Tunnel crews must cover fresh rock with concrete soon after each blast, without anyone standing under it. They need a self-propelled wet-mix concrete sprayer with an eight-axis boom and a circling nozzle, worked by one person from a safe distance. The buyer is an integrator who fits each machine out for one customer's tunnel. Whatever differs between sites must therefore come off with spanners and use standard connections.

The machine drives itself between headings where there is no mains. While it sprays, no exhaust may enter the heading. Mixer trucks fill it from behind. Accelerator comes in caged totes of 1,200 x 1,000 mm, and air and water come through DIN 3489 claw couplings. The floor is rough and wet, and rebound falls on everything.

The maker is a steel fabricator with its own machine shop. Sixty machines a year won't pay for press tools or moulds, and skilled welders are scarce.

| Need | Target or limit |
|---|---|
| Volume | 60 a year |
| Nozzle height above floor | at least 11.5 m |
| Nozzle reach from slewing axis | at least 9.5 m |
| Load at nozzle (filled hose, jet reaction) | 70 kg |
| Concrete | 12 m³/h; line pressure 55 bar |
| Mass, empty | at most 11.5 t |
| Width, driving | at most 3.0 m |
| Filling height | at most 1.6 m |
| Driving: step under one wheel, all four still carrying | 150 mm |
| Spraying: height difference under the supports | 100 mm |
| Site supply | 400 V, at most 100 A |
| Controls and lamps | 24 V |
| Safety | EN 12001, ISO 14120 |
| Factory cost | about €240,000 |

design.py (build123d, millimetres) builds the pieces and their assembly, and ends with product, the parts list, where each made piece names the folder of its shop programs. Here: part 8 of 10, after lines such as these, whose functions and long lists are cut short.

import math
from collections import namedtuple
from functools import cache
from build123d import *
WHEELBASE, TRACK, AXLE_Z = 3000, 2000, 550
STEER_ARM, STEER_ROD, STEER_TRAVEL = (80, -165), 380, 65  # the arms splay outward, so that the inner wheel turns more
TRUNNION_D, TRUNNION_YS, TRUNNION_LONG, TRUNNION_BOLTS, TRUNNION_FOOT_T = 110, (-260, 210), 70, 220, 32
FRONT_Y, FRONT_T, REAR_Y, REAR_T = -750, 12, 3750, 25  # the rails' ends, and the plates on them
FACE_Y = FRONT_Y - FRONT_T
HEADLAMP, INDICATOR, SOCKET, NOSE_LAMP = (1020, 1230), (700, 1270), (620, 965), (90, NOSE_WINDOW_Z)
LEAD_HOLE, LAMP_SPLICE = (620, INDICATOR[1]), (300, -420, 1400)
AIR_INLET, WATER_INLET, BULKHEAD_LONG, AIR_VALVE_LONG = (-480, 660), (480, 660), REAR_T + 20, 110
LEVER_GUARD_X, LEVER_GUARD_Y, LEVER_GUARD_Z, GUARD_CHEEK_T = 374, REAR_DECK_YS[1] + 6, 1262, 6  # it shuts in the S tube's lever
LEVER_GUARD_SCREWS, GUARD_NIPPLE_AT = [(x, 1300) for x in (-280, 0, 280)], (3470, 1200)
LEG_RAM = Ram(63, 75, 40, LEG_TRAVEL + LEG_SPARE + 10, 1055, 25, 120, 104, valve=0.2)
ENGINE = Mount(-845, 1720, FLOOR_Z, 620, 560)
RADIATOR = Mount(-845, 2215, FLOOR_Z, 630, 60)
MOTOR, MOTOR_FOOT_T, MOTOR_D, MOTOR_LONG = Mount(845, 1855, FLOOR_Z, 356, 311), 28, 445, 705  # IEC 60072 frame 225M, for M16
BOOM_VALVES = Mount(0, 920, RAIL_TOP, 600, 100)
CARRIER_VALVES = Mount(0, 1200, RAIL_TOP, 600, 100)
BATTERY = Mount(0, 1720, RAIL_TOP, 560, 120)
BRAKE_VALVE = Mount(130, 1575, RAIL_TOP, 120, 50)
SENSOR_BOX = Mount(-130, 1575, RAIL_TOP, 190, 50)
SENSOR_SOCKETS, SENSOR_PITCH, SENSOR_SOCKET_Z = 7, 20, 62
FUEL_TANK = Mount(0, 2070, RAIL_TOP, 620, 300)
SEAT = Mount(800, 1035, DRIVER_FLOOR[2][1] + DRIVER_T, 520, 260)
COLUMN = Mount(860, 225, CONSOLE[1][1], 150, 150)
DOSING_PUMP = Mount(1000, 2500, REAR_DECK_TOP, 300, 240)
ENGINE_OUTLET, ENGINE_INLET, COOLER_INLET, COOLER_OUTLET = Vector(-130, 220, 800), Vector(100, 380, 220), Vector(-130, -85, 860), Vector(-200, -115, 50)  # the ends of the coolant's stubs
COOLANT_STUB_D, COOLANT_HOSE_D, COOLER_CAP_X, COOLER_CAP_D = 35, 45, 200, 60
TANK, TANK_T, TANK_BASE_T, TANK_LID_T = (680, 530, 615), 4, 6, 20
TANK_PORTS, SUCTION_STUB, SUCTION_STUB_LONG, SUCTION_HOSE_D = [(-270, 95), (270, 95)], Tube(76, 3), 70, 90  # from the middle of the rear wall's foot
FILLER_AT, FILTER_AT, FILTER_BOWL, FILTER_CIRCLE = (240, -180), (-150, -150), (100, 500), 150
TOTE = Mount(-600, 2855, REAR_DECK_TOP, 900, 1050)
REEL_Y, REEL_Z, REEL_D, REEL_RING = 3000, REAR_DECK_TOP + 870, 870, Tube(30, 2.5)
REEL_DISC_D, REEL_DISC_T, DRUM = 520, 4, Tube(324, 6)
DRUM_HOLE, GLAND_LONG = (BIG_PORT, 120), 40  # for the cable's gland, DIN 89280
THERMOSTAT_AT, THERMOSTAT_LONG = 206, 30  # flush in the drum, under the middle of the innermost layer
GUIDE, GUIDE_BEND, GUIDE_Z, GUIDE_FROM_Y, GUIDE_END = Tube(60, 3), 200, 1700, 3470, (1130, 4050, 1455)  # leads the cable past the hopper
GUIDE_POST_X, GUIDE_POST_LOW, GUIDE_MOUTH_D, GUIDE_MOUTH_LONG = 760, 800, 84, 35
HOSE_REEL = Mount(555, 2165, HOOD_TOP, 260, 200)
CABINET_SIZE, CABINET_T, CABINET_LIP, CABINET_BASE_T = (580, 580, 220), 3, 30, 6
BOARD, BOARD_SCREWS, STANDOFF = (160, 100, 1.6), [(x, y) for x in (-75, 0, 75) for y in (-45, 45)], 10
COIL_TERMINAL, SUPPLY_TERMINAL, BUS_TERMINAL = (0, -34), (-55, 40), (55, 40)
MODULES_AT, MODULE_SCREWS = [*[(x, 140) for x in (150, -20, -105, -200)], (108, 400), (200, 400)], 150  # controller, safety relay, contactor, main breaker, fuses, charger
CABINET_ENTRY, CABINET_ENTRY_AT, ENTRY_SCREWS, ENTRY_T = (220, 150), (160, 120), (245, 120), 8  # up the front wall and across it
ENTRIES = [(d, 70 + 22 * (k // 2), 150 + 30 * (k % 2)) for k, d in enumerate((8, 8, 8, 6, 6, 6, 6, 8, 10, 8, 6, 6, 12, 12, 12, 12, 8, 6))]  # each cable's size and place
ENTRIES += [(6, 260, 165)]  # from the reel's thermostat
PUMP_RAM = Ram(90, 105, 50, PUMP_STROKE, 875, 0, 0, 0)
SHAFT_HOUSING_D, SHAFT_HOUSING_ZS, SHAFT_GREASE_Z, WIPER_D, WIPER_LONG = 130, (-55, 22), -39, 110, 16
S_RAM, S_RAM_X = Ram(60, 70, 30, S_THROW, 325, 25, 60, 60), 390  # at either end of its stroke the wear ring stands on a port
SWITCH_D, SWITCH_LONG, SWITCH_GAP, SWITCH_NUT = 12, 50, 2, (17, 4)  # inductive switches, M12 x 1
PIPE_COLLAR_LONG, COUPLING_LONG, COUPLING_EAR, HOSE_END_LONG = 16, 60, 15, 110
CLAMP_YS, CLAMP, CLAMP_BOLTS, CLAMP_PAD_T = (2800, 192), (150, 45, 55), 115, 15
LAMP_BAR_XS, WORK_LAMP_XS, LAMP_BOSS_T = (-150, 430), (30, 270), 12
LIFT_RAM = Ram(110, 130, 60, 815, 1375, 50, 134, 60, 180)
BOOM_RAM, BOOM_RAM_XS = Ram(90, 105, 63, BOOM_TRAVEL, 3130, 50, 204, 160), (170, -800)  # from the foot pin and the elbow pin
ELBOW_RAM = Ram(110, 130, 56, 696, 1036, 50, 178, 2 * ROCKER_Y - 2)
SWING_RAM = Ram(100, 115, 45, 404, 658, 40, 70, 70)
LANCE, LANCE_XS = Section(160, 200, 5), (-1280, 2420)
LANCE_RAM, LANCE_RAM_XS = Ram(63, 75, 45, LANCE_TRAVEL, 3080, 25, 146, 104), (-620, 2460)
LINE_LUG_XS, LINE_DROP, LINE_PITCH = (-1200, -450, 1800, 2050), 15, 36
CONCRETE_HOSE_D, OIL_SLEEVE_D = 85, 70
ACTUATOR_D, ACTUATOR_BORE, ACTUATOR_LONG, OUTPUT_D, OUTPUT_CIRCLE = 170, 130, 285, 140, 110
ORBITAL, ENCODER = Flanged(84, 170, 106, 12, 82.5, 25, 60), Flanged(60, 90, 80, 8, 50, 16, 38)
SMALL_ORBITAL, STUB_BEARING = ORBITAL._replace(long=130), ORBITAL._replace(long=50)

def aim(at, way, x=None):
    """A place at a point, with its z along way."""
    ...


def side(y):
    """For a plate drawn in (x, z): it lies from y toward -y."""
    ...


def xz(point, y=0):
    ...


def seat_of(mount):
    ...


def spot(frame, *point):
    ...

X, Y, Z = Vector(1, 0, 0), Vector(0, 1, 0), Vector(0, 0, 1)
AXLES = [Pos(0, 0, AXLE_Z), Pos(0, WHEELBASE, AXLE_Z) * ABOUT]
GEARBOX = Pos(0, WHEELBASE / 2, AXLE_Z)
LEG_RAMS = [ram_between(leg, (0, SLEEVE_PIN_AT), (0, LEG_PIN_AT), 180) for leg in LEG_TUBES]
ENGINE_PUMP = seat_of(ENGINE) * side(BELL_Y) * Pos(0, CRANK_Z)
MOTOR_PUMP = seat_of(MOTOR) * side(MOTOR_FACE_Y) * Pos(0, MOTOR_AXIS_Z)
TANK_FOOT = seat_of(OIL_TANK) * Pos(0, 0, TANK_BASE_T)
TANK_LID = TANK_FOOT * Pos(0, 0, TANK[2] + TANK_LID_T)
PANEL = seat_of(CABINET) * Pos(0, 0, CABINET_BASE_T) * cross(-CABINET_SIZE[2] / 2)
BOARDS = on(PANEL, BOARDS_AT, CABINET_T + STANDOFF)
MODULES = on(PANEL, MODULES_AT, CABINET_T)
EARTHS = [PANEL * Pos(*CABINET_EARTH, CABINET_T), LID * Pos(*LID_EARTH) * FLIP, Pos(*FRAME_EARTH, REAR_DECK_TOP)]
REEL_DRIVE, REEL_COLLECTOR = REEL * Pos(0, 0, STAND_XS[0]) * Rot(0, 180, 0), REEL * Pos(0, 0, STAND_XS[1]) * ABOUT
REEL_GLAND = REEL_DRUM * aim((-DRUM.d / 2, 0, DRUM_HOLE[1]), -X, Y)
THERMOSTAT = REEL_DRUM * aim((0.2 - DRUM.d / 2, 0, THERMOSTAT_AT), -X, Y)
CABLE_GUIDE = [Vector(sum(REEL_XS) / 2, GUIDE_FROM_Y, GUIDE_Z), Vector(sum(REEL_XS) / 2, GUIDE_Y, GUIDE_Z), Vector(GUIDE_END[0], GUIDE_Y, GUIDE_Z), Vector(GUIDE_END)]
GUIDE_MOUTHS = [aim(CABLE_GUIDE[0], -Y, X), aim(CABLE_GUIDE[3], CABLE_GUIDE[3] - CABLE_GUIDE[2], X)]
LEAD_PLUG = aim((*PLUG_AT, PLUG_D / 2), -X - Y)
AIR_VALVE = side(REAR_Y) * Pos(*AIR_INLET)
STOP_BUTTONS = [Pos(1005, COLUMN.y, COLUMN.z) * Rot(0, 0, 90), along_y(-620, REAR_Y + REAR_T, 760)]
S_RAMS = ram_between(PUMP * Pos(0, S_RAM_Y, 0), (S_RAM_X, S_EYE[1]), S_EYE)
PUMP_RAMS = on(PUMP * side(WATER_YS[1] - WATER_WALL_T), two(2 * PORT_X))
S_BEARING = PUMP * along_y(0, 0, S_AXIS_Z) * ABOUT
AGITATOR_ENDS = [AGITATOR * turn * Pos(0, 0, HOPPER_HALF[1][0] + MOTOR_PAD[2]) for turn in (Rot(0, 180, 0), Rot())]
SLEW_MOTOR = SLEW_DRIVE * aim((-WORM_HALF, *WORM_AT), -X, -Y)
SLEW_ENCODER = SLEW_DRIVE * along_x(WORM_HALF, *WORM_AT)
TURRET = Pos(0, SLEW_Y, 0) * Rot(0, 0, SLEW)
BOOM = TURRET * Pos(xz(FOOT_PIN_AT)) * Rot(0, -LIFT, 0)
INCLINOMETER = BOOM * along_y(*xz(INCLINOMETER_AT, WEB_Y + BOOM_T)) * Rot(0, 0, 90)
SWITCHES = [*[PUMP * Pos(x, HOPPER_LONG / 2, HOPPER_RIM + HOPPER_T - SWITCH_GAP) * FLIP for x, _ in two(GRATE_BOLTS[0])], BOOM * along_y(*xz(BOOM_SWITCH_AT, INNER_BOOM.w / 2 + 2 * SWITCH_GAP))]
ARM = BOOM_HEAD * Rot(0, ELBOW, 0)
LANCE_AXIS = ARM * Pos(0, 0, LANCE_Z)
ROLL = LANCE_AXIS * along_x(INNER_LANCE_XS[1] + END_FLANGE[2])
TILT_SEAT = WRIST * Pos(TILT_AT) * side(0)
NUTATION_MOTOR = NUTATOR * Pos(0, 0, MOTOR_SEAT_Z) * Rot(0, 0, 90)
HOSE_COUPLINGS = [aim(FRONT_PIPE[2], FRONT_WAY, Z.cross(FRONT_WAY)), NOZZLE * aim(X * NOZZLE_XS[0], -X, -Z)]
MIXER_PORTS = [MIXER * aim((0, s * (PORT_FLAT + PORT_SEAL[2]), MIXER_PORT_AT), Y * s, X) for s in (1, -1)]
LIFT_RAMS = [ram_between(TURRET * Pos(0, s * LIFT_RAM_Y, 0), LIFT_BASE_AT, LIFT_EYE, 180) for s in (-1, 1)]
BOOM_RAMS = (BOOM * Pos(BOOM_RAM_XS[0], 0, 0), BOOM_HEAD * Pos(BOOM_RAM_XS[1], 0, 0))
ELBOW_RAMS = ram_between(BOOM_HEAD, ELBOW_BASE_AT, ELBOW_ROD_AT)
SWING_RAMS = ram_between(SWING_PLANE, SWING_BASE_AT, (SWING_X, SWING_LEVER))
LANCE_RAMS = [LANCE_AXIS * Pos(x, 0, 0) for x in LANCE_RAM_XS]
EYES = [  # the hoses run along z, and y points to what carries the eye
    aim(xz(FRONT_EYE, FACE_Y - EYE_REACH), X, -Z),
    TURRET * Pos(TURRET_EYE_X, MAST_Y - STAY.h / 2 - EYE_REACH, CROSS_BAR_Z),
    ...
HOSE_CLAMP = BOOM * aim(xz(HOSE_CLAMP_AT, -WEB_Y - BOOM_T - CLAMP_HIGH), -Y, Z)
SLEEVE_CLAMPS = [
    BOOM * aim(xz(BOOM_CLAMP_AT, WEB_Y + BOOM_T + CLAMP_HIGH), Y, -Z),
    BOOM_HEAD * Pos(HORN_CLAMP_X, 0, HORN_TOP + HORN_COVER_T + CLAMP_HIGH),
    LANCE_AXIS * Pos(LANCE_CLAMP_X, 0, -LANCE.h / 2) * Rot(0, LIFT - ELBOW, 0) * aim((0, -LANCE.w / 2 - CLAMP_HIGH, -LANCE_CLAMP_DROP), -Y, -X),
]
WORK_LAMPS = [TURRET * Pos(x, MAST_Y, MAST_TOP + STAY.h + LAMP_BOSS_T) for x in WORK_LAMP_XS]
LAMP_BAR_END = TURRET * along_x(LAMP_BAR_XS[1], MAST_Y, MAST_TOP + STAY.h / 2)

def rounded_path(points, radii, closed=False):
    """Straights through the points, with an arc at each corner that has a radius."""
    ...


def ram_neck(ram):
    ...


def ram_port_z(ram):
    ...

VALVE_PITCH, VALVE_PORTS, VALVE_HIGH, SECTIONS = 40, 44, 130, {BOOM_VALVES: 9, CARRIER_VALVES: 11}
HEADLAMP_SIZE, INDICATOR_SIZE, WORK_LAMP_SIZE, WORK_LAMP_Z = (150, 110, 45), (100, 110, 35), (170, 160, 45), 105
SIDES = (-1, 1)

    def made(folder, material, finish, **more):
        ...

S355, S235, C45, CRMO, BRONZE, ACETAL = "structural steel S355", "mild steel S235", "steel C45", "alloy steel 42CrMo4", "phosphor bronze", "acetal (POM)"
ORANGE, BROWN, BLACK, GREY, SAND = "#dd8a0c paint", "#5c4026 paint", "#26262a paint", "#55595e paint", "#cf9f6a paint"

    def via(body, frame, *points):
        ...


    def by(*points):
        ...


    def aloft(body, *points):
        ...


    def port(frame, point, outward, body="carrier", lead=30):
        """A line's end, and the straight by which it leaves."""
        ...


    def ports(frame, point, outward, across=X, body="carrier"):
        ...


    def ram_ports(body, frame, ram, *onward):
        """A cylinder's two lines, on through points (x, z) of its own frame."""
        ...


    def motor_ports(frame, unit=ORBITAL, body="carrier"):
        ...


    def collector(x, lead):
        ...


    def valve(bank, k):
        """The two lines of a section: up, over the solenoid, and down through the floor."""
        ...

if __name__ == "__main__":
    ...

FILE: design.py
    def end_plate(bank, s, y):
        return port(seat_of(bank), (s * (SECTIONS[bank] * VALVE_PITCH / 2 + 20), y, VALVE_HIGH - 25), Z, lead=45)

    def coil_plug(bank, s):
        return port(seat_of(bank), (s * (SECTIONS[bank] * VALVE_PITCH / 2 + 20), -60, 70), -Y, lead=10)

    def section_port(k, s):
        return port(seat_of(CARRIER_VALVES), ((k - SECTIONS[CARRIER_VALVES] // 2) * VALVE_PITCH, s * VALVE_PORTS / 2, VALVE_HIGH), Z, lead=30 - 20 * s)

    def socket(k):
        """From a socket of the sensor box, down through the floor."""
        x = (k - SENSOR_SOCKETS // 2) * SENSOR_PITCH
        return via("carrier", seat_of(SENSOR_BOX), (x, 0, SENSOR_SOCKET_Z), (x, 0, 100), (x, -75, 100), (x, -75, -25))

    def leg_lines(k, section, *corners):
        """A leg's two hoses, and beside them the lead of its pressure switch."""
        barrel, behind, start = LEG_RAMS[k][0], (-90, ram_port_z(LEG_RAM)), socket(k)
        beside = [Vector(p) + Vector(9, -9, 0) for p in corners]
        under = [(beside[1].X, start[-1][1].Y, z) for z in (start[-1][1].Z, beside[1].Z)]
        lead = line(5, start, by(*under, *beside[2:]), via("carrier", barrel, (ram_neck(LEG_RAM) + 10, 0, behind[1]), xz(behind)))
        return [*twin(12, valve(CARRIER_VALVES, section), by(*corners), ram_ports("carrier", barrel, LEG_RAM, behind)), lead]

    def from_cabinet(k, frame, *terminal):
        """From a terminal, over the modules and out through its own grommet."""
        (x, y, z), (_, along, high), wall = spot(PANEL.inverse() * frame, *terminal), ENTRIES[k], -CABINET_SIZE[0] / 2
        return via("carrier", PANEL, (x, y, z), (x, y, high), (wall + 50, along, high), (wall - ENTRY_T - 2, along, high), (wall - ENTRY_T - 15, along, high))

    def laid(d, route, finish="black rubber"):
        """Clipped along the steel: straights, and bends of 3.6 diameters."""
        points = [p for _, p in route]
        ways = [(b - a).normalized() for a, b in zip(points, points[1:])]
        through = [(*route[0], ways[0])]
        for (body, p), before, after in zip(route[1:], ways, ways[1:]):
            setback = 3.6 * d * math.tan(math.radians(before.get_angle(after)) / 2)
            through += [(body, p - before * setback, before), (body, p + after * setback, after)] if setback > d / 2 else [(body, p, (before + after).normalized())]
        return {"d": d, "finish": finish, "through": [[body, tuple(p), tuple(ahead)] for body, p, ahead in (*through, (*route[-1], ways[-1]))]}

    def hung(d, *legs, finish="black rubber"):
        """Hanging in a smooth curve through its points."""
        bodies, points = zip(*[stop for leg in legs for stop in leg])
        runs = [b - a for a, b in zip(points, points[1:])]
        ways = [runs[0], *[a / a.length**2 + b / b.length**2 for a, b in zip(runs, runs[1:])], runs[-1]]
        return {"d": d, "finish": finish, "through": [[body, tuple(p), tuple(ahead.normalized())] for body, p, ahead in zip(bodies, points, ways)]}

    def line(d, start, corners, end, finish="black rubber"):
        return laid(d, start + corners + end[::-1], finish)

    def twin(d, starts, corners, ends):
        """Flow and return, side by side."""
        return [line(d, a, [(body, p + Vector(1, 1, 1) * 0.4 * d * s) for body, p in corners], b) for s, a, b in zip(SIDES, starts, ends)]

    def spiral(d, route, around, turns):
        """Wound round a hose of that diameter, along an arc through three points."""
        arc, steps = Edge.make_three_point_arc(*[p for _, p in route]), 4 * turns
        frames = [aim(arc @ (k / steps), arc % (k / steps), Y.cross(arc % (k / steps))) * Rot(0, 0, 90 * k) for k in range(steps + 1)]
        return hung(d, *[via(route[0][0], frame, ((around + d) / 2, 0, 0)) for frame in frames])

    def eye(k, body, x, y):
        return via(body, EYES[k], (x, y, 0))

    def clamped(body, frame):
        return via(body, frame, (0, CLAMP[1] / 2, 0), (0, -CLAMP[1] / 2, 0))

    def telescope_loop(beside):
        """A full turn that hangs behind the boom, and that telescope and elbow draw from."""
        return via("boom", TURRET * Pos(beside, 0, 0), (-750, -40, 4390), (-720, 610, 4120), (-610, 450, 3210), (-720, 70, 2840), (-860, -320, 3160), (-890, -310, 3900))

    EARTH_WIRE, BOOM_LEAD_PLUG = "#8fb520 plastic", (-100, 30, 1150)
    GUIDE_WAY = rounded_path(CABLE_GUIDE, [0, GUIDE_BEND, GUIDE_BEND, 0])
    # Oil: either tandem pump feeds both valve banks at 200 bar, and each section works one drive through a pair of hoses.
    #   Above 135 bar the regulator of the motor's pump takes back its stroke, and holds the motor to 42 kW.
    # Rails: 400 V 82 A from the site, through reel, slip ring and breaker to the charger, and through the contactor to the 45 kW motor;
    #   its fourth core earths the motor, and through their own screws the cabinet, its lid and the frame.
    #   The cable is run out to its last layer for spraying. A thermostat in the drum lies in the contactor's coil circuit, through the slip ring's two pilot rings:
    #   it stops the motor at 55 C if too much is left wound.
    #   24 V 35 A from the charger (40 A) on mains or the alternator on diesel, buffered by the battery behind its 50 A main fuse, to the fuse block.
    #   Fuses: controller with its protected 5 A outputs for lamps and engine and 10 A for the fan, 20 A; safety relay, 15 A;
    #   and behind the relay's contacts each driver board (4 A at most), 5 A.
    # Boards 1 and 2 drive the 18 coils of the boom bank (slew, lift, extension, elbow, swing, slide, roll, tilt, nutation), the air valve and the brake valve.
    # Boards 3 and 4 drive the carrier bank: four legs, travel, two pistons, S tube, reel (two coils each), agitator, dosing pump (one each).
    # The controller reads remote control, drive lever, the pistons' stroke-end sensors and the seat's switch, talks to boards and sensor box on RS-485, and switches engine, fan and lamps.
    #   The seat's switch opens under a driver, and the controller then keeps all 18 coils of the boom bank without current.
    # The sensor box reads the legs' pressure switches, the slew encoder, the boom's inclinometer and telescope switch, and the air pressure:
    #   slew ends at 180 degrees each way, and slew and lift stop short of the canopy; pump and dosing pump stop without air;
    #   the boom leaves its rest only with all four legs loaded; that release is latched until it is back, and the legs rise only with it drawn in and on its rest.
    #   One leg may go light in work. With two light, only moves that add tipping moment stop: raising, drawing in and slewing toward ahead still work.
    # Two stop buttons and the grate's two switches lie in the relay's loop, and the remote control's button opens it through the controller:
    #   it drops boards, contactor and the diesel's fuel solenoid, the spools centre, the air valve shuts, the holding valves and the worm lock the boom,
    #   and the brake valve vents the parking brake, as it does whenever the drive lever is in neutral.
    # The concrete hose is clamped to the outer boom, with air and accelerator tied to it there; beyond the clamp one loop holds the length for telescope and elbow.
    # The oil sleeve is clamped to outer boom, horns and lance, with a loop for each of lift, telescope and elbow; its branches leave it at the clamps.
    CABLES = [
        hung(  # concrete hose
            CONCRETE_HOSE_D,
            port(HOSE_COUPLINGS[0], (0, 0, HOSE_END_LONG), Z, lead=10),
            by((-470, -850, 1700), (-620, -1230, 1210), (-580, -1170, 1050), (90, -930, 1020), (280, -930, 1090)),
            eye(0, "carrier", 25, -15),
            by((840, -830, 950), (920, -830, 670), (910, -1080, 460), (870, -1510, 800), (730, -1230, 1480), (150, -1130, 2070)),
            eye(1, "turret", 30, -10),
            aloft("turret", (370, -550, 3050), (420, -680, 3370), (140, -250, 3860), (-20, -210, 3760), (-150, -230, 3390), (-180, -470, 3000), (-220, -470, 2650)),
            aloft("boom", (-390, -220, 2450), (-520, 120, 2760), (-590, -100, 3410)),
            clamped("boom", HOSE_CLAMP),
            telescope_loop(0),
            aloft("inner boom", (-840, -310, 4600)),
            eye(2, "inner boom", -10, -25),
            aloft("inner boom", (-840, -450, 5420), (-400, -860, 5130)),
            aloft("lance", (-110, -550, 4940), (240, -120, 4950)),
            eye(4, "lance", -20, -20),
            aloft("lance", (870, -610, 5020), (670, -690, 4810), (480, -440, 4320), (410, -540, 3640), (420, -620, 3080)),
            aloft("inner lance", (650, -250, 2820), (810, 0, 3170), (810, -150, 3950), (1020, -237, 4510)),
            port(HOSE_COUPLINGS[1], (0, 0, HOSE_END_LONG), Z, "nozzle")[::-1],
        ),
        hung(  # air from the site's line
            45,
            port(AIR_VALVE, (0, 0, AIR_VALVE_LONG), Z, lead=10),
            by((-445, 3540, 660), (-300, 3330, 680), (-300, 2800, 730), (-300, 2500, 780), (-200, 1500, 760), (0, 600, 780), (0, 0, 800)),
            aloft("carrier", (-40, 65, 1100)),
            aloft("turret", (-40, 65, 1650), (-90, 65, 1850), (-245, 65, 1920), (-440, 100, 2100)),
            aloft("boom", (-510, -200, 2350), (-530, -120, 2650), (-650, 260, 2950), (-660, -100, 3450), (-780, -275, 4040)),
            telescope_loop(-70),
            aloft("inner boom", (-1060, -230, 4500), (-1290, -280, 5150)),
            eye(3, "inner boom", 50, 0),
            aloft("inner boom", (-760, -240, 5560), (-460, -220, 5370)),
            aloft("lance", (-130, -130, 5110), (350, 0, 5070)),
            eye(4, "lance", 50, -10),
            aloft("lance", (900, 130, 5090), (720, 130, 4800), (520, 20, 4300), (450, -100, 3620)),
            aloft("inner lance", (720, -240, 3190), (930, -330, 3490), (950, -330, 4200), (1150, -330, 4540), (1450, -370, 4540)),
            aloft("nozzle", (1850, -370, 4420), (2050, -370, 4520), (2100, -350, 4680), (2220, -280, 4700)),
            port(MIXER_PORTS[0], (0, 0, 70), Z, "nozzle")[::-1],
        ),
        hung(  # accelerator
            25,
            by((-100, 400, 880), (-100, 300, 880), (-100, -150, 900)),
            aloft("carrier", (-40, -60, 1150)),
            aloft("turret", (-40, -60, 1650), (-90, -65, 1820), (-245, -75, 1850), (-470, -160, 1990)),
            aloft("boom", (-410, -380, 2250), (-460, -160, 2580), (-590, 190, 2880), (-525, -70, 3420), (-635, -275, 4040)),
            telescope_loop(60),
            aloft("inner boom", (-810, -250, 4600)),
            eye(2, "inner boom", 35, 35),
            aloft("inner boom", (-780, -220, 5430), (-480, -230, 5270)),
            aloft("lance", (-130, -170, 5050), (350, -40, 5130)),
            eye(4, "lance", 10, 45),
            aloft("lance", (960, 20, 5080), (1000, -60, 4690), (960, -100, 4000)),
            aloft("inner lance", (1080, -60, 3350), (980, 10, 3060), (880, 40, 3350), (930, 20, 3750), (1030, -30, 3870), (1100, -110, 3700), (1080, -170, 3330), (960, -200, 3100), (850, -250, 3400), (900, -250, 4100), (1100, -260, 4400), (1380, -300, 4350)),
            aloft("nozzle", (1510, -300, 4050), (1720, -280, 3860), (2000, -250, 4040)),
            port(MIXER_PORTS[1], (0, 0, 70), Z, "nozzle")[::-1],
        ),
        hung(  # sleeve with the boom's oil hoses
            OIL_SLEEVE_D,
            by((120, 450, 860), (120, 350, 860), (80, -100, 880)),
            aloft("carrier", (-5, 0, 1200)),
            aloft("turret", (-5, 0, 1670), (-75, 0, 1850), (-245, -5, 1925), (-450, -40, 2100)),
            aloft("boom", (-460, 20, 2330), (-380, 330, 2540), (-110, 500, 2730), (-50, 430, 2990), (-260, 250, 3250)),
            clamped("boom", SLEEVE_CLAMPS[0]),
            aloft("boom", (-440, 380, 3800), (-540, 760, 3560), (-610, 780, 3160), (-780, 490, 2860), (-890, 180, 3180)),
            aloft("inner boom", (-960, 290, 3900), (-1040, 290, 4400), (-1100, 280, 4780)),
            clamped("inner boom", SLEEVE_CLAMPS[1]),
            aloft("inner boom", (-1120, -300, 4810), (-1100, -400, 4510), (-1040, -430, 4170), (-790, -440, 3970), (-310, -420, 4190)),
            aloft("lance", (60, -380, 4430), (350, -270, 5070), (420, -160, 5580)),
            clamped("lance", SLEEVE_CLAMPS[2]),
            aloft("lance", (430, -150, 5890)),
        ),
        hung(  # sleeve with the head's oil hoses, coiled for the lance's travel
            36,
            aloft("lance", (430, -155, 5865), (455, -155, 5900), (590, -150, 5940), (720, -135, 5830), (850, -120, 5650), (1200, -140, 5300)),
            aloft("inner lance", (1310, -95, 5050), (1250, -100, 4500), (1400, -80, 4290), (1540, -60, 4430), (1400, -40, 4570), (1270, -20, 4440), (1400, 10, 4310), (1530, 50, 4450), (1430, 110, 4680), (1400, 130, 4780)),
        ),
        spiral(12, aloft("inner lance", (855, -185, 4170), (890, -210, 4300), (950, -225, 4420)), CONCRETE_HOSE_D, 6),  # spiral guard on the concrete hose
        hung(8, aloft("boom", (-190, -160, 3960), (0, -330, 3880)), aloft("inner lance", (350, -250, 3770), (770, -170, 3990))),  # a strap that holds the hose back; it is unhooked before the boom unfolds
        *[line(14, start, by((start[-1][1].X, start[-1][1].Y, 860 + 10 * s), (start[-1][1].X, 850, 860 + 10 * s)), port(Location(), (90 + 7 * k, 450, 860 + 10 * s), Y)) for k in range(1, 9) for s, start in zip(SIDES, valve(BOOM_VALVES, k))],
        *[c for s, side_name, (at, _) in zip(SIDES, ("near", "far"), LIFT_RAMS) for c in twin(14, ram_ports(f"{side_name} lift barrel", at, LIFT_RAM, (0, ram_port_z(LIFT_RAM))), aloft("turret", (355, 80 * s, 1820), (100, 80 * s, 1820), (-20, 22 * s, 1820)), [[], []])],
        *twin(14, ram_ports("boom", BOOM_RAMS[0], BOOM_RAM, (0, 66), (-130, 100), (-260, 100), (-260, 230), (-60, 340)), [], [[], []]),
        *[hung(16, start, aloft("inner boom", (-930, 20 * s - 20, 4480), (-1020, 20 * s - 80, 4350), (-1110, 20 * s - 140, 4560), (-1130, 20 * s - 150, 4800), (-1120, 12 * s - 110, 4970))) for s, start in zip(SIDES, ram_ports("elbow barrel", ELBOW_RAMS[0], ELBOW_RAM, (-60, 82)))],
        *[hung(12, start, via("arm", ARM, (-270, 290, 380 - 11 * s), (-80, 390, 350 - 11 * s), (150, 280, 100 - 11 * s)), aloft("inner boom", (-600 + 25 * s, 190, 6050), (-425 + 25 * s, 190, 5400), (-380 + 12 * s, 210, 4850), (-600, 220, 4420 - 12 * s), (-900, 190, 4560 - 12 * s), (-1115, 110, 4970 - 12 * s))) for s, start in zip(SIDES, ram_ports("swing barrel", SWING_RAMS[0], SWING_RAM, (-40, 78)))],
        *[line(12, start, via("lance", LANCE_AXIS, *[(x, s * LINE_PITCH / 2, -LANCE.h / 2 - LINE_DROP) for x in (LANCE_XS[0] - 70, 330)], (430, 10 * s - 180, -118), (780, 10 * s - 180, -118)) + aloft("lance", (230 + 25 * s, -190, 6080), (320 + 25 * s, -175, 5980 + 10 * s), (415 + 8 * s, -160, 5940)), aloft("lance", (420 + 8 * s, -160, 5870))) for s, start in zip(SIDES, ram_ports("lance", LANCE_RAMS[0], LANCE_RAM, (LANCE_XS[0] - 70 - LANCE_RAM_XS[0], 47)))],
        *[line(12, aloft("lance", (430, -135 + 8 * s, 5870), (440, -135 + 8 * s, 5950), (540 - 15 * s, -110 + 8 * s, 5960)), via("lance", LANCE_AXIS, *[(x, s * y, -LANCE.h / 2 - LINE_DROP) for x, y in ((1500, 30), (1760, 30), (1790, LINE_PITCH / 2), (2200, LINE_PITCH / 2))]), []) for s in SIDES],
        *[hung(10, aloft("inner lance", (1392, 130 + 6 * s, 4780), (1400, 170 + 6 * s, 5100), (1620, 130 + 11 * s, 5390)), end[::-1]) for s, end in zip(SIDES, ports(ROLL, (0, ACTUATOR_D / 2 + 50, 130), Y, body="inner lance"))],
        # the tilt actuator's and the nutation motor's hoses each hang in a loop that roll and tilt draw from
        *[hung(10, aloft("inner lance", (1402, 130 + 6 * s, 4780), (1380, 165 + 6 * s, 4880), (1290, 200 + 6 * s, 4910), (1235, 230 + 6 * s, 4800), (1370, 260 + 6 * s, 4670), (1530, 280 + 6 * s, 4770)), aloft("wrist", (1690, 270 + 7 * s, 5010), (1850, 220 + 8 * s, 5090), (1885, 100 + 11 * s, 5010)), end[::-1]) for s, end in zip(SIDES, ports(TILT_SEAT, (0, ACTUATOR_D / 2 + 50, 130), Y, body="wrist"))],
        *[hung(10, aloft("inner lance", (1412, 130 + 6 * s, 4780), (1385, 130 + 6 * s, 4870), (1295, 135 + 6 * s, 4895), (1225, 145 + 6 * s, 4790), (1270, 160 + 6 * s, 4450), (1400, 170 + 6 * s, 4310), (1535, 180 + 6 * s, 4440), (1520, 130 + 7 * s, 4650), (1470, -40 + 7 * s, 4860)), aloft("head", (1650, -190, 4980 + 7 * s), (1880, -237 + 11 * s, 4930)), end[::-1]) for s, end in zip(SIDES, motor_ports(NUTATION_MOTOR, SMALL_ORBITAL, "head"))],
        # oil, fuel, coolant and accelerator in the carrier
        laid(SUCTION_HOSE_D, port(TANK_FOOT, xz(TANK_PORTS[0], TANK[1] / 2 + SUCTION_STUB_LONG - 10), Y, lead=340) + via("carrier", ENGINE_PUMP, (65, 36, 130))),
        laid(SUCTION_HOSE_D, via("carrier", TANK_FOOT, xz(TANK_PORTS[1], TANK[1] / 2 + SUCTION_STUB_LONG - 10)) + by((300, 1600, 1190)) + via("carrier", MOTOR_PUMP, (-65, 36, 70))),
        line(12, port(MOTOR_PUMP, (0, 70, 170), Y), by((845, 1380, 1300), (845, 1470, 1300), (300, 1470, 1300), (300, 800, 1300), (300, 800, 1650), (300, 380, 1650), (0, 380, 1650)), port(TANK_LID, (FILTER_AT[0] + 55, FILTER_AT[1], 25), X)),  # case drain
        line(28, collector(0, 115), by((985, 2660, 1760)), port(MODULES[3], (-38, 25, 62), -X, lead=152)),  # mains
        laid(28, via("carrier", MODULES[3], (38, 0, 50)) + via("carrier", MODULES[2], (-42.5, 0, 50))),  # mains
        line(28, port(MODULES[2], (-42.5, -35, 100), -X, lead=242), by((800, 2660, 1220), (760, 2380, 1220), (345, 2380, 1220), (345, 1740, 1220)), port(seat_of(MOTOR), (-100, -115, 488), -X)),  # mains
        line(25, port(ENGINE_PUMP, (0, 70, 320), Y), by((-840, 960, 1220), (-840, 1160, 1220), (-200, 1160, 1220), (-200, 940, 1220)), end_plate(BOOM_VALVES, -1, 20)),
        line(25, port(ENGINE_PUMP, (0, 115, 110), Y), by((-840, 1180, 1420), (-440, 1180, 1420), (-440, 980, 1420), (-440, 980, 1220), (-240, 980, 1220), (-240, 1180, 1220)), end_plate(CARRIER_VALVES, -1, -20)),
        line(25, port(MOTOR_PUMP, (0, 115, 90), Y), by((845, 1460, 1262), (240, 1410, 1262), (240, 1220, 1262)), end_plate(CARRIER_VALVES, 1, 20)),
        line(25, port(MOTOR_PUMP, (55, 0, 170), X), by((1040, 1380, 960), (1040, 1380, 760), (520, 1480, 760), (520, 1480, 1020), (200, 1480, 1020), (200, 1480, 1220), (200, 940, 1220)), end_plate(BOOM_VALVES, 1, 20)),
        line(25, end_plate(CARRIER_VALVES, -1, 20), by((-240, 1220, 1280), (-620, 1220, 1280), (-620, 1220, 1080), (-420, 1220, 1080), (-420, 2220, 1080)), port(seat_of(RADIATOR), (285, 0, 350), X)),

        line(25, port(seat_of(RADIATOR), (285, 0, 790), X), by((-420, 2220, 1520), (-420, 2220, 1320), (-420, 1000, 1320), (-160, 1000, 1320), (-160, 1000, 1640)), port(TANK_LID, (FILTER_AT[0] - 20, FILTER_AT[1] + 50, 25), Y)),
        line(25, end_plate(BOOM_VALVES, -1, -20), by((-200, 900, 1260), (-200, 1100, 1260), (0, 1100, 1260), (0, 780, 1260), (-360, 780, 1260), (-360, 780, 1640), (-120, 780, 1640)), port(TANK_LID, (FILTER_AT[0] + 20, FILTER_AT[1] + 50, 25), Y)),
        *twin(14, valve(BOOM_VALVES, 0), by((-160, 1060, 820), (-160, 940, 820), (-160, 940, 940), (-160, 180, 940), (-160, 180, 1500), (-380, 180, 1500), (-380, 300, 1500), (-380, 300, 1840), (-380, 40, 1840)), motor_ports(SLEW_MOTOR)),
        line(25, section_port(3, 1), by((-80, 1220, 1220), (-80, 1440, 1220), (-80, 1440, 660), (-80, 1240, 660), (-80, 1240, 860)), port(PUMP_RAMS[0], (20, 0, PUMP_RAM.closed + 15), Z, lead=10)),
        line(25, section_port(3, -1), by((-80, 1180, 1260), (-80, 1480, 1260), (-80, 1480, 860), (-320, 1480, 860), (-320, 1280, 860), (-120, 1280, 860)), port(PUMP_RAMS[0], (-20, 0, PUMP_RAM.closed + 15), Z, lead=10)),
        line(25, section_port(7, 1), by((80, 1220, 1220), (80, 1480, 1220), (80, 1480, 860), (80, 1280, 860), (320, 1280, 860), (320, 1520, 860), (120, 1520, 860)), port(PUMP_RAMS[1], (20, 0, PUMP_RAM.closed + 15), Z, lead=10)),
        line(25, section_port(7, -1), by((80, 1180, 1320), (80, 820, 1320), (80, 820, 1120), (-140, 820, 1120), (-140, 1080, 1120), (-140, 1080, 860), (80, 1080, 860)), port(PUMP_RAMS[1], (-20, 0, PUMP_RAM.closed + 15), Z, lead=10)),
        line(25, section_port(5, 1), by((0, 1220, 1220), (0, 1460, 1220), (0, 1460, 940), (240, 1460, 940), (240, 1040, 940), (240, 1040, 540)), port(GEARBOX, (250, -330, -20), -Y)),
        line(25, section_port(5, -1), by((0, 1180, 1260), (0, 1480, 1260), (-240, 1480, 1260), (-240, 1480, 920), (-240, 1240, 920), (200, 1240, 920), (200, 1040, 920), (200, 1040, 540)), port(GEARBOX, (210, -330, -20), -Y)),
        line(8, end_plate(CARRIER_VALVES, 1, -20), by((240, 1180, 1160), (240, 1560, 1160), (155, 1560, 1160)), port(seat_of(BRAKE_VALVE), (25, -15, 80), Z)),
        line(8, port(seat_of(BRAKE_VALVE), (25, 15, 80), Z), by((155, 1590, 1140), (-240, 1590, 1140), (-240, 1248, 1140)), end_plate(CARRIER_VALVES, -1, 48)[:1]),
        line(8, port(seat_of(BRAKE_VALVE), (20, -40, 45), -Y, lead=50), by((150, 1485, 760), (230, 1485, 760), (230, 1090, 760), (230, 1090, 570)), port(GEARBOX, (230, -330, 20), -Y)),  # parking brake
        line(8, port(seat_of(COLUMN), (50, 20, 90), X), by((980, 240, 1700), (980, 320, 1700), (740, 320, 1700), (740, 320, 1340), (460, 320, 1340), (460, 180, 1340), (320, 180, 1340), (320, 180, 760), (200, 180, 760)) + via("front axle", AXLES[0], (200, 0, 210)), port(AXLES[0], (200, 0, 75), Z, "front axle")),  # service brakes
        line(8, port(seat_of(COLUMN), (50, -20, 90), X), by((980, 200, 1700), (980, 80, 1700), (980, 80, 1500), (980, 260, 1500), (480, 260, 1500), (480, 180, 1500), (300, 180, 1500), (300, 180, 740), (300, 2860, 740), (300, 2860, 660), (200, 2860, 660), (200, 2860, 560)), port(AXLES[1], (-200, 70, 10), Y)),
        *leg_lines(0, 0, (-200, 1360, 820), (-320, 1360, 820), (-320, 100, 820), (-320, 100, 1420), (-320, -480, 1420), (-580, -480, 1420), (-580, -480, 1540), (-580, -680, 1540)),
        *leg_lines(1, 10, (200, 1360, 820), (320, 1360, 820), (320, 100, 820), (320, 100, 1420), (320, -480, 1420), (580, -480, 1420), (580, -480, 1540), (580, -680, 1540)),
        *leg_lines(2, 9, (160, 1360, 780), (320, 1360, 780), (320, 3560, 780), (320, 3560, 1000), (540, 3560, 1000), (540, 3560, 1420), (380, 3560, 1420), (380, 3560, 1540), (380, 3680, 1540)),
        *leg_lines(3, 1, (-160, 1360, 780), (-320, 1360, 780), (-320, 3560, 780), (-320, 3560, 1000), (-500, 3560, 1000), (-500, 3560, 1420), (-380, 3560, 1420), (-380, 3560, 1540), (-380, 3680, 1540)),
        *twin(16, valve(CARRIER_VALVES, 6), by((40, 1360, 760), (40, 1620, 760), (40, 1620, 900), (320, 1620, 900), (320, 3375, 900), (320, 3375, 1020), (445, 3375, 1020)), [p + via("switch barrel", S_RAMS[0], (8 * s - 55, -140, 120)) for s, p in zip(SIDES, ram_ports("switch barrel", S_RAMS[0], S_RAM, (-40, 56)))]),
        *twin(12, valve(CARRIER_VALVES, 4), by((-40, 1360, 860), (-40, 2480, 860), (-40, 2480, 1040), (440, 2480, 1040), (440, 2600, 1040), (440, 2600, 1160), (600, 2600, 1160), (600, 3580, 1160), (600, 3580, 1360), (600, 4068, 1360)), motor_ports(AGITATOR_ENDS[1])),
        *twin(12, valve(CARRIER_VALVES, 2), by((-120, 1360, 760), (-120, 2440, 760), (290, 2440, 760), (290, 2740, 760), (290, 2740, 1030), (400, 2740, 1030), (400, 2740, 1400), (400, 2900, 1400), (140, 2900, 1400), (140, 2900, 2140), (62, REEL_Y, 2140)), motor_ports(REEL_DRIVE)),
        *twin(12, valve(CARRIER_VALVES, 8), by((120, 1360, 860), (120, 1480, 860), (120, 1480, 1320), (120, 1620, 1320), (360, 1620, 1320), (360, 2340, 1320), (780, 2340, 1320), (780, 2500, 1320)), ports(seat_of(DOSING_PUMP), (-120, 0, 200), -X, Y)),
        *twin(12, ports(seat_of(COLUMN), (-50, 40, 90), -X, Z), by((720, 260, 1700), (720, 260, 1400), (400, 260, 1400), (400, 380, 1400), (400, 380, 1000), (400, 200, 1000), (280, 200, 1000), (280, 200, 780), (280, STEER_ARM[1], 780), (0, STEER_ARM[1], 780)), ports(AXLES[0], (0, STEER_ARM[1], TRUNNION_D / 2 + 9), Z, body="front axle")),
        *twin(12, ports(seat_of(COLUMN), (-50, 0, 90), -X, Z), by((700, 220, 1700), (700, 340, 1700), (700, 340, 1320), (460, 340, 1320), (460, 200, 1320), (-320, 200, 1320), (-320, 200, 900), *[(x, WHEELBASE - STEER_ARM[1], z) for x, z in ((-320, 900), (-320, 720), (0, 720))]), ports(AXLES[1], (0, STEER_ARM[1], 44), Z)),
        *twin(12, ports(seat_of(COLUMN), (-50, -40, 90), -X, Z), by((660, 180, 1700), (660, 300, 1700), (660, 300, 1360), (360, 300, 1360), (360, 300, 1180), (360, 880, 1180), (200, 880, 1180)), [end_plate(BOOM_VALVES, 1, y) for y in (-50, -30)]),
        line(25, via("carrier", seat_of(TOTE), (0, 0, 60), (0, 0, 1180), (0, -300, 1180), (0, -535, 1000), (0, -535, 850)), by((-600, 2320, 1400), (860, 2320, 1400), (860, 2700, 1400), (1060, 2700, 1400), (1060, 2700, 1600), (1060, 2500, 1600)), port(seat_of(DOSING_PUMP), (65, 0, 340), Z)),
        line(25, port(seat_of(DOSING_PUMP), (-60, 95, 330), Z), by((940, 2600, 1580), (740, 2600, 1580), (740, 2600, 1140), (740, 2400, 1140), (300, 2400, 1140), (300, 2600, 1140), (300, 2600, 920), (300, 760, 920), (-100, 760, 920), (-100, 760, 680), (-100, 540, 680), (-100, 540, 880)), port(Location(), (-100, 400, 880), Y)),
        line(10, port(seat_of(FUEL_TANK), (-200, -200, 300), -Y), by((-200, 1740, 1260), (-360, 1740, 1260), (-360, 1740, 1120), (-360, 1260, 1120), (-600, 1260, 1120), (-600, 1520, 1120), (-600, 1520, 1200)), port(seat_of(ENGINE), (170, -200, 470), X)),
        line(8, port(seat_of(FUEL_TANK), (-170, -200, 340), -Y), by((-160, 1800, 1300), (-360, 1800, 1300), (-360, 1260, 1300), (-460, 1260, 1300), (-460, 1260, 1200), (-460, 1560, 1200)), port(seat_of(ENGINE), (170, -160, 470), X)),
        line(COOLANT_HOSE_D, port(seat_of(ENGINE), ENGINE_OUTLET, Y, lead=50), [], port(seat_of(RADIATOR), COOLER_INLET, -Y, lead=50)),  # top hose
        line(COOLANT_HOSE_D, port(seat_of(RADIATOR), COOLER_OUTLET, X, lead=90), [], port(seat_of(ENGINE), ENGINE_INLET, -X, lead=90)),  # bottom hose
        line(6, port(Pos(0, *GUARD_NIPPLE_AT), (GUARD_CHEEK_T - LEVER_GUARD_X, 0, 0), X), by((-290, 3761, 1032)), port(S_BEARING, (SHAFT_HOUSING_D / 2, 0, SHAFT_GREASE_Z), X)),  # grease, from outside the guard
        # wiring
        laid(28, via("reel", REEL_GLAND, (0, 0, GLAND_LONG), (0, 0, -DRUM.d / 2)) + via("reel", REEL_COLLECTOR, (0, 0, 20))),  # the mains cable's inner end
        line(4, port(THERMOSTAT, (0, 0, -THERMOSTAT_LONG), -Z, "reel", 20), via("reel", REEL_COLLECTOR, (110, -40, -130), (50, 0, -130), (16.5, 0, -130)), via("reel", REEL_COLLECTOR, (16.5, 0, 20))),  # the thermostat's two cores
        line(6, collector(40, 145), by((1085, 2680, 1730), (1085, 2680, 1378)), from_cabinet(18, MODULES[2], 0, 40, 130)),  # and on to the contactor's coil
        line(28, by((CABLE_GUIDE[0].X, REEL_Y, REEL_Z - REEL_DISC_D / 2 - 3)), by(spot(GUIDE_MOUTHS[0], 0, 0, 100), *[tuple(GUIDE_WAY @ (k / 16)) for k in range(17)]), via("carrier", GUIDE_MOUTHS[1], (0, 0, GUIDE_MOUTH_LONG))),  # its outer end
        line(19, port(side(REAR_Y + REAR_T - BULKHEAD_LONG), (*WATER_INLET, 0), Z, lead=75), by((290, 3655, 660), (290, 3480, 660), (290, 3480, 950), (310, 2800, 950), (310, 2800, 1180), (380, 2380, 1180), (380, 2310, 1760), (300, 2310, 2110), (300, HOSE_REEL.y, 2110)), port(seat_of(HOSE_REEL), (-110, 0, 380), -X)),  # washing water
        line(14, port(seat_of(BATTERY), (-210, 0, 240), Z, lead=20), by((-200, 1720, 1320), (-360, 1720, 1320), (-360, 1260, 1320), (-360, 1260, 1180), (-640, 1260, 1180), (-640, 1500, 1180)), port(seat_of(ENGINE), (205, -220, 355), Z), "red plastic"),
        line(14, port(seat_of(BATTERY), (210, 0, 240), Z), by((200, 1720, 1360), (200, 1840, 1360), (-380, 1840, 1360), (-380, 1240, 1360), (-380, 1240, 1240), (-580, 1240, 1240), (-580, 1440, 1240)), port(seat_of(ENGINE), (170, -280, 510), X)),
        line(8, port(seat_of(BATTERY), (-201, 0, 232), X + Z), by((-180, 1720, 1440), (-180, 2320, 1440), (880, 2320, 1440), (880, 2320, 1180), (880, 2700, 1180), (1100, 2700, 1180)), from_cabinet(1, MODULES[4], 0, -45, 50), "red plastic"),
        line(8, port(seat_of(BATTERY), (201, 0, 232), Z - X), by((180, 1720, 1340), (360, 1720, 1340), (360, 2340, 1340), (1160, 2340, 1340), (1160, 2340, 1220), (1160, 2700, 1220), (1080, 2700, 1220)), from_cabinet(2, MODULES[4], 0, -25, 50)),
        line(6, port(STOP_BUTTONS[0], (0, 0, -10), -Z, lead=10), by((1000, 220, 1500), (1000, 300, 1500), (1000, 300, 1380), (360, 300, 1380), (360, 800, 1380), (-360, 800, 1380), (-360, 2340, 1380), (-360, 2340, 1140), (880, 2340, 1140), (880, 2700, 1140), (1100, 2700, 1140), (1100, 2700, 1220)), from_cabinet(3, MODULES[1], 0, 20, 110)),
        line(6, port(STOP_BUTTONS[1], (0, 0, -10), -Z), by((-620, 3660, 760), (-540, 3660, 760), (-540, 3660, 1020), (-460, 3660, 1020), (-460, 3420, 1020), (-460, 3420, 1140), (-400, 3385, 1140), (880, 3385, 1140), (880, 2700, 1140), (880, 2700, 1240), (1080, 2700, 1240)), from_cabinet(4, MODULES[1], 0, 40, 110)),
        laid(6, via("carrier", MODULES[1], (-22.5, 0, 40)) + via("carrier", MODULES[2], (42.5, 0, 40))),
        laid(6, via("carrier", MODULES[1], (22.5, 0, 30)) + via("carrier", MODULES[0], (-90, 0, 30))),
        line(8, port(MODULES[3], (0, 60, 60), Y, lead=20), via("carrier", PANEL, (MODULES_AT[3][0], 260, 63), (MODULES_AT[5][0], 260, 63)), port(MODULES[5], (0, -60, 60), -Y)),  # mains
        laid(8, via("carrier", MODULES[5], (-55, 20, 30)) + via("carrier", MODULES[4], (30, 20, 30)), "red plastic"),
        laid(8, via("carrier", MODULES[5], (-55, -20, 30)) + via("carrier", MODULES[4], (30, -20, 30))),
        laid(8, via("carrier", MODULES[4], (20, -60, 30)) + via("carrier", MODULES[0], (-22, 60, 30))),
        line(8, port(MODULES[4], (-18, -60, 35), -Y), via("carrier", PANEL, (90, 250, 38), (-8, 250, 38)), port(MODULES[1], (12, 60, 35), Y, lead=15)),
        line(12, from_cabinet(12, BOARDS[0], *COIL_TERMINAL, BOARD[2]), by((1080, 2660, 1340), (1080, 2660, 1160), (795, 2660, 1160), (795, 2320, 1160), (-380, 2320, 1160), (-380, 780, 1160), (-200, 780, 1160), (-200, 780, 1040)), coil_plug(BOOM_VALVES, -1)),
        line(12, from_cabinet(13, BOARDS[1], *COIL_TERMINAL, BOARD[2]), by((1100, 2660, 1340), (1100, 2660, 1480), (1100, 2340, 1480), (360, 2340, 1480), (360, 1320, 1480), (200, 1320, 1480), (200, 780, 1480), (200, 780, 1040)), coil_plug(BOOM_VALVES, 1)),
        line(12, from_cabinet(14, BOARDS[2], *COIL_TERMINAL, BOARD[2]), by((1080, 2660, 1360), (860, 2660, 1360), (860, 2320, 1360), (860, 2320, 1180), (-360, 2320, 1180), (-360, 1060, 1180), (-240, 1060, 1180), (-240, 1060, 1040)), coil_plug(CARRIER_VALVES, -1)),
        line(12, from_cabinet(15, BOARDS[3], *COIL_TERMINAL, BOARD[2]), by((1100, 2680, 1360), (840, 2680, 1360), (840, 2340, 1360), (360, 2340, 1360), (360, 1320, 1360), (240, 1320, 1360), (240, 1060, 1360), (240, 1060, 1040)), coil_plug(CARRIER_VALVES, 1)),
        *[line(6, port(MODULES[4], (-15, 15 * k, 50), Z, lead=30 + 8 * k), [], port(BOARDS[k], (*SUPPLY_TERMINAL, BOARD[2]), Z, lead=68 + 8 * k), "red plastic") for k in range(4)],
        *[line(5, port(MODULES[0], (20 * k - 80, 40, 50), Z, lead=66 + 6 * k), [], port(BOARDS[k], (*BUS_TERMINAL, BOARD[2]), Z, lead=104 + 6 * k), "violet plastic") for k in range(4)],
        line(6, port(PUMP_RAMS[0], (0, PUMP_RAM.tube / 2, 100), Y), by((-100, 2460, 1060), (1060, 2460, 1060), (1060, 2300, 1060), (1060, 2300, 1160), (1180, 2300, 1160), (1180, 2700, 1160), (1180, 2700, 1240), (1100, 2700, 1240)), from_cabinet(5, MODULES[0], -70, -40, 50)),
        line(6, port(PUMP_RAMS[1], (0, PUMP_RAM.tube / 2, 100), Y), by((100, 2460, 1040), (720, 2460, 1040), (720, 2300, 1040), (720, 2300, 1260), (800, 2700, 1260), (1080, 2700, 1260)), from_cabinet(6, MODULES[0], -30, -40, 50)),
        line(8, from_cabinet(7, MODULES[0], 10, -40, 50), by((1100, 2660, 1260), (1100, 2660, 1140), (795, 2660, 1140), (795, 2500, 1140), (320, 2500, 1140), (320, 2580, 1140), (320, 2580, 920), (320, 200, 920), (320, 200, 1100), (540, 200, 1100), (540, -680, 1100), (540, -680, 960), (620, -680, 960)), port(side(FRONT_Y), (*SOCKET, 2), -Z)),
        line(10, from_cabinet(8, MODULES[0], 50, -40, 50), by((1080, 2680, 1280), (1160, 2680, 1280), (1160, 2340, 1280), (360, 2340, 1280), (360, 1380, 1280), (360, 1380, 1020), (220, 1380, 1020), (220, 1380, 940), (220, 100, 940), (220, 100, 1400), (300, 100, 1400)), port(Location(), LAMP_SPLICE, Y)),
        line(8, from_cabinet(9, MODULES[0], -50, 0, 50), by((1100, 2680, 1280), (1100, 2680, 1140), (1180, 2680, 1140), (1180, 2320, 1140), (-380, 2320, 1140), (-380, 1220, 1140), (-460, 1220, 1140), (-460, 1600, 1140), (-460, 1600, 1240)), port(seat_of(ENGINE), (170, -120, 510), X)),  # start, stop and speed
        line(6, from_cabinet(17, MODULES[1], 0, 0, 110), by((1100, 2640, 1364), (1100, 2640, 1440), (820, 2640, 1440), (820, 2320, 1440), (-380, 2320, 1440), (-380, 1220, 1440), (-380, 1220, 1280), (-480, 1220, 1280), (-480, 1640, 1280)), port(seat_of(ENGINE), (170, -80, 510), X)),  # fuel solenoid
        line(8, from_cabinet(16, MODULES[0], 60, 40, 50), by((1070, 2640, 1364), (800, 2640, 1364), (800, 2310, 1364), (360, 2310, 1364), (300, 2285, 1364), (-340, 2285, 1364), (-340, 2285, 1010), (-340, 1612, 1010), (-250, 1612, 1010)), port(seat_of(SENSOR_BOX), (-75, 0, 35), -X, lead=15)),
        line(5, socket(4), by((-110, 1440, 945), (317, 1440, 945), (317, 211, 945), (317, 211, 1770), (317, 42, 1770)), port(SLEW_ENCODER, (0, ENCODER.body / 2 + 8, 0.75 * ENCODER.long), Y, lead=10)),
        line(5, socket(5), by((-90, 0, 945)), port(TURRET, BOOM_LEAD_PLUG, -Z)),
        hung(5, port(TURRET, BOOM_LEAD_PLUG, Z), aloft("turret", (-100, 30, 1650), (-125, 35, 1810), (-245, 40, 1850), (-450, 140, 2020)), via("boom", BOOM, (250, 135, 300), (460, 130, 210)), port(INCLINOMETER, (-22.5, 0, 20), -X, "boom")[::-1]),
        hung(5, port(SWITCHES[2], (0, 0, SWITCH_LONG), Z, "boom", 10), port(INCLINOMETER, (0, 40, 35), Z, "boom", 10)[::-1]),
        line(5, socket(6), by((-70, 1560, 945), (-335, 1560, 945), (-335, 3620, 945), (-335, 3620, 590), (-610, 3620, 590), (-610, 3695, 590), (-610, 3695, 660)), port(AIR_VALVE, (-85, 0, AIR_VALVE_LONG / 2), -X, lead=10)),
        line(5, coil_plug(BOOM_VALVES, -1), by((-200, 800, 1040), (-340, 800, 1000), (-340, 1400, 1000), (-245, 1400, 1000), (-245, 1400, 935), (-335, 1400, 935), (-335, 3695, 935), (-335, 3695, 660)), port(AIR_VALVE, (100, 0, AIR_VALVE_LONG / 2), X, lead=10)),
        line(5, coil_plug(BOOM_VALVES, 1), by((200, 800, 1040), (340, 800, 1000), (340, 1400, 1000), (115, 1400, 1000), (115, 1400, 1095)), port(seat_of(BRAKE_VALVE), (-15, -19, 125), -Y)),
        line(5, port(SWITCHES[1], (0, 0, SWITCH_LONG), Z), by((500, 4390, 1338), (-500, 4390, 1338)), port(SWITCHES[0], (0, 0, SWITCH_LONG), Z)),
        line(5, port(SWITCHES[0], (0, 0, SWITCH_LONG), Z), by((-500, 3812, 1338), (-620, 3812, 1338), (-620, 3812, 860)), port(STOP_BUTTONS[1], (0, -34, 25), -Y)),
        line(6, from_cabinet(10, MODULES[0], 0, 0, 50), by((1080, 2660, 1320), (1080, 2660, 1420), (1000, 2660, 1420), (1000, 2340, 1420), (360, 2340, 1420), (360, 1320, 1420), (280, 1320, 1420), (280, 780, 1420), (380, 780, 1420), (380, 240, 1420), (720, 240, 1420), (720, 240, 1600), (720, 80, 1600), (860, 80, 1600), (860, 80, 1680)), port(seat_of(COLUMN), (0, -75, 60), -Y)),
        line(5, port(seat_of(SEAT), (-170, -100, 50), -X, lead=105), by((525, 820, 1310), (525, 820, 1052), (525, 595, 1052), (525, 365, 1275), (525, 365, 1650)), port(seat_of(COLUMN), (-20, 75, 30), Y, lead=65)),  # seat switch, on through the column's lead
        line(6, from_cabinet(11, MODULES[0], 50, 0, 50), by((1100, 2660, 1320), (840, 2660, 1320), (840, 2320, 1320), (-360, 2320, 1320), (-360, 2320, 1200), (-360, 1240, 1200), (-440, 1240, 1200), (-440, 2140, 1200), (-560, 2140, 1200), (-560, 2140, 1300), (-480, 2140, 1300), (-480, 2220, 1300)), port(seat_of(RADIATOR), (285, 0, 570), X)),
        line(8, from_cabinet(0, EARTHS[0], 0, 0, 4), by((1080, 2680, 1180), (1080, 2680, 1260), (860, 2680, 1260), (860, 2600, 1260), (860, 2600, 1180), (860, 2720, 1180)), port(EARTHS[2], (0, 0, 4), Z, lead=5), EARTH_WIRE),
        hung(8, port(MODULES[3], (20, -60, 40), -Y, lead=10), port(EARTHS[0], (0, 0, 4), Z, lead=10)[::-1], finish=EARTH_WIRE),
        hung(5, port(EARTHS[0], (0, 0, 4), Z), via("carrier", PANEL, (-20, 35, 110)), port(EARTHS[1], (0, 0, 4), Z)[::-1], finish=EARTH_WIRE),
        line(6, port(Location(), LAMP_SPLICE, -Y), by((300, -680, 1400), (300, -680, 1320), (80, -680, 1320), (80, -680, 1460)), port(side(FRONT_Y), (*NOSE_LAMP, 2), -Z)),
        *[line(6, by(LAMP_SPLICE), by((s * HEADLAMP[0], *LAMP_SPLICE[1:]), (s * HEADLAMP[0], LAMP_SPLICE[1], HEADLAMP[1])), by((s * HEADLAMP[0], FRONT_Y - 2, HEADLAMP[1]))) for s in SIDES],
        *[line(4, by(LAMP_SPLICE), by((s * LEAD_HOLE[0], LAMP_SPLICE[1] - 20, LAMP_SPLICE[2]), *[(s * LEAD_HOLE[0], y, LEAD_HOLE[1]) for y in (LAMP_SPLICE[1] - 20, FACE_Y - 18)]), by((s * (INDICATOR[0] - INDICATOR_SIZE[0] / 2), FACE_Y - 18, INDICATOR[1]))) for s in SIDES],
        # the work lamps' lead and the remote control's
        *[line(6, via("turret", at, (0, 0, -10), (0, 0, -LAMP_BOSS_T - 32 - 8 * k)), [], via("turret", LAMP_BAR_END, (0, 0, -20))) for k, at in enumerate(WORK_LAMPS[::-1])],
        hung(12, via("turret", LAMP_BAR_END, (0, 0, -20), (0, 0, 20), (0, 0, 35)), aloft("turret", (520, -230, 2950), (520, -270, 2350)), by((230, -1120, 1400), (280, -1100, 650), (480, -940, 620)), port(side(FACE_Y), (SOCKET[0] - 8, SOCKET[1] - 110, 30), -Y)[::-1]),
        hung(12, port(side(FACE_Y), (SOCKET[0] + 6, SOCKET[1] - 110, 30), -Y), by((600, -900, 360), (420, -1200, 30), (200, -1500, 8), (-120, -1810, 8), (-750, -2550, 8)), port(LEAD_PLUG, (0, 0, 0), -Z)[::-1], finish="#d9c24a plastic"),
    ]


    product = {
        "name": "Tunnel shotcrete sprayer",
        "yearly": 60,
        "pieces": {
            "Right rail": made("right_rail", S355, BLACK),
            "Left rail": made("left_rail", S355, BLACK),
            "Bearer": made("bearer", S355, BLACK),
            "Pump bearer": made("pump_bearer", S355, BLACK),
            "Deck bearer": made("deck_bearer", S355, BLACK),
            "Right sill": made("right_sill", S355, ORANGE),
            "Left sill": made("left_sill", S355, ORANGE),
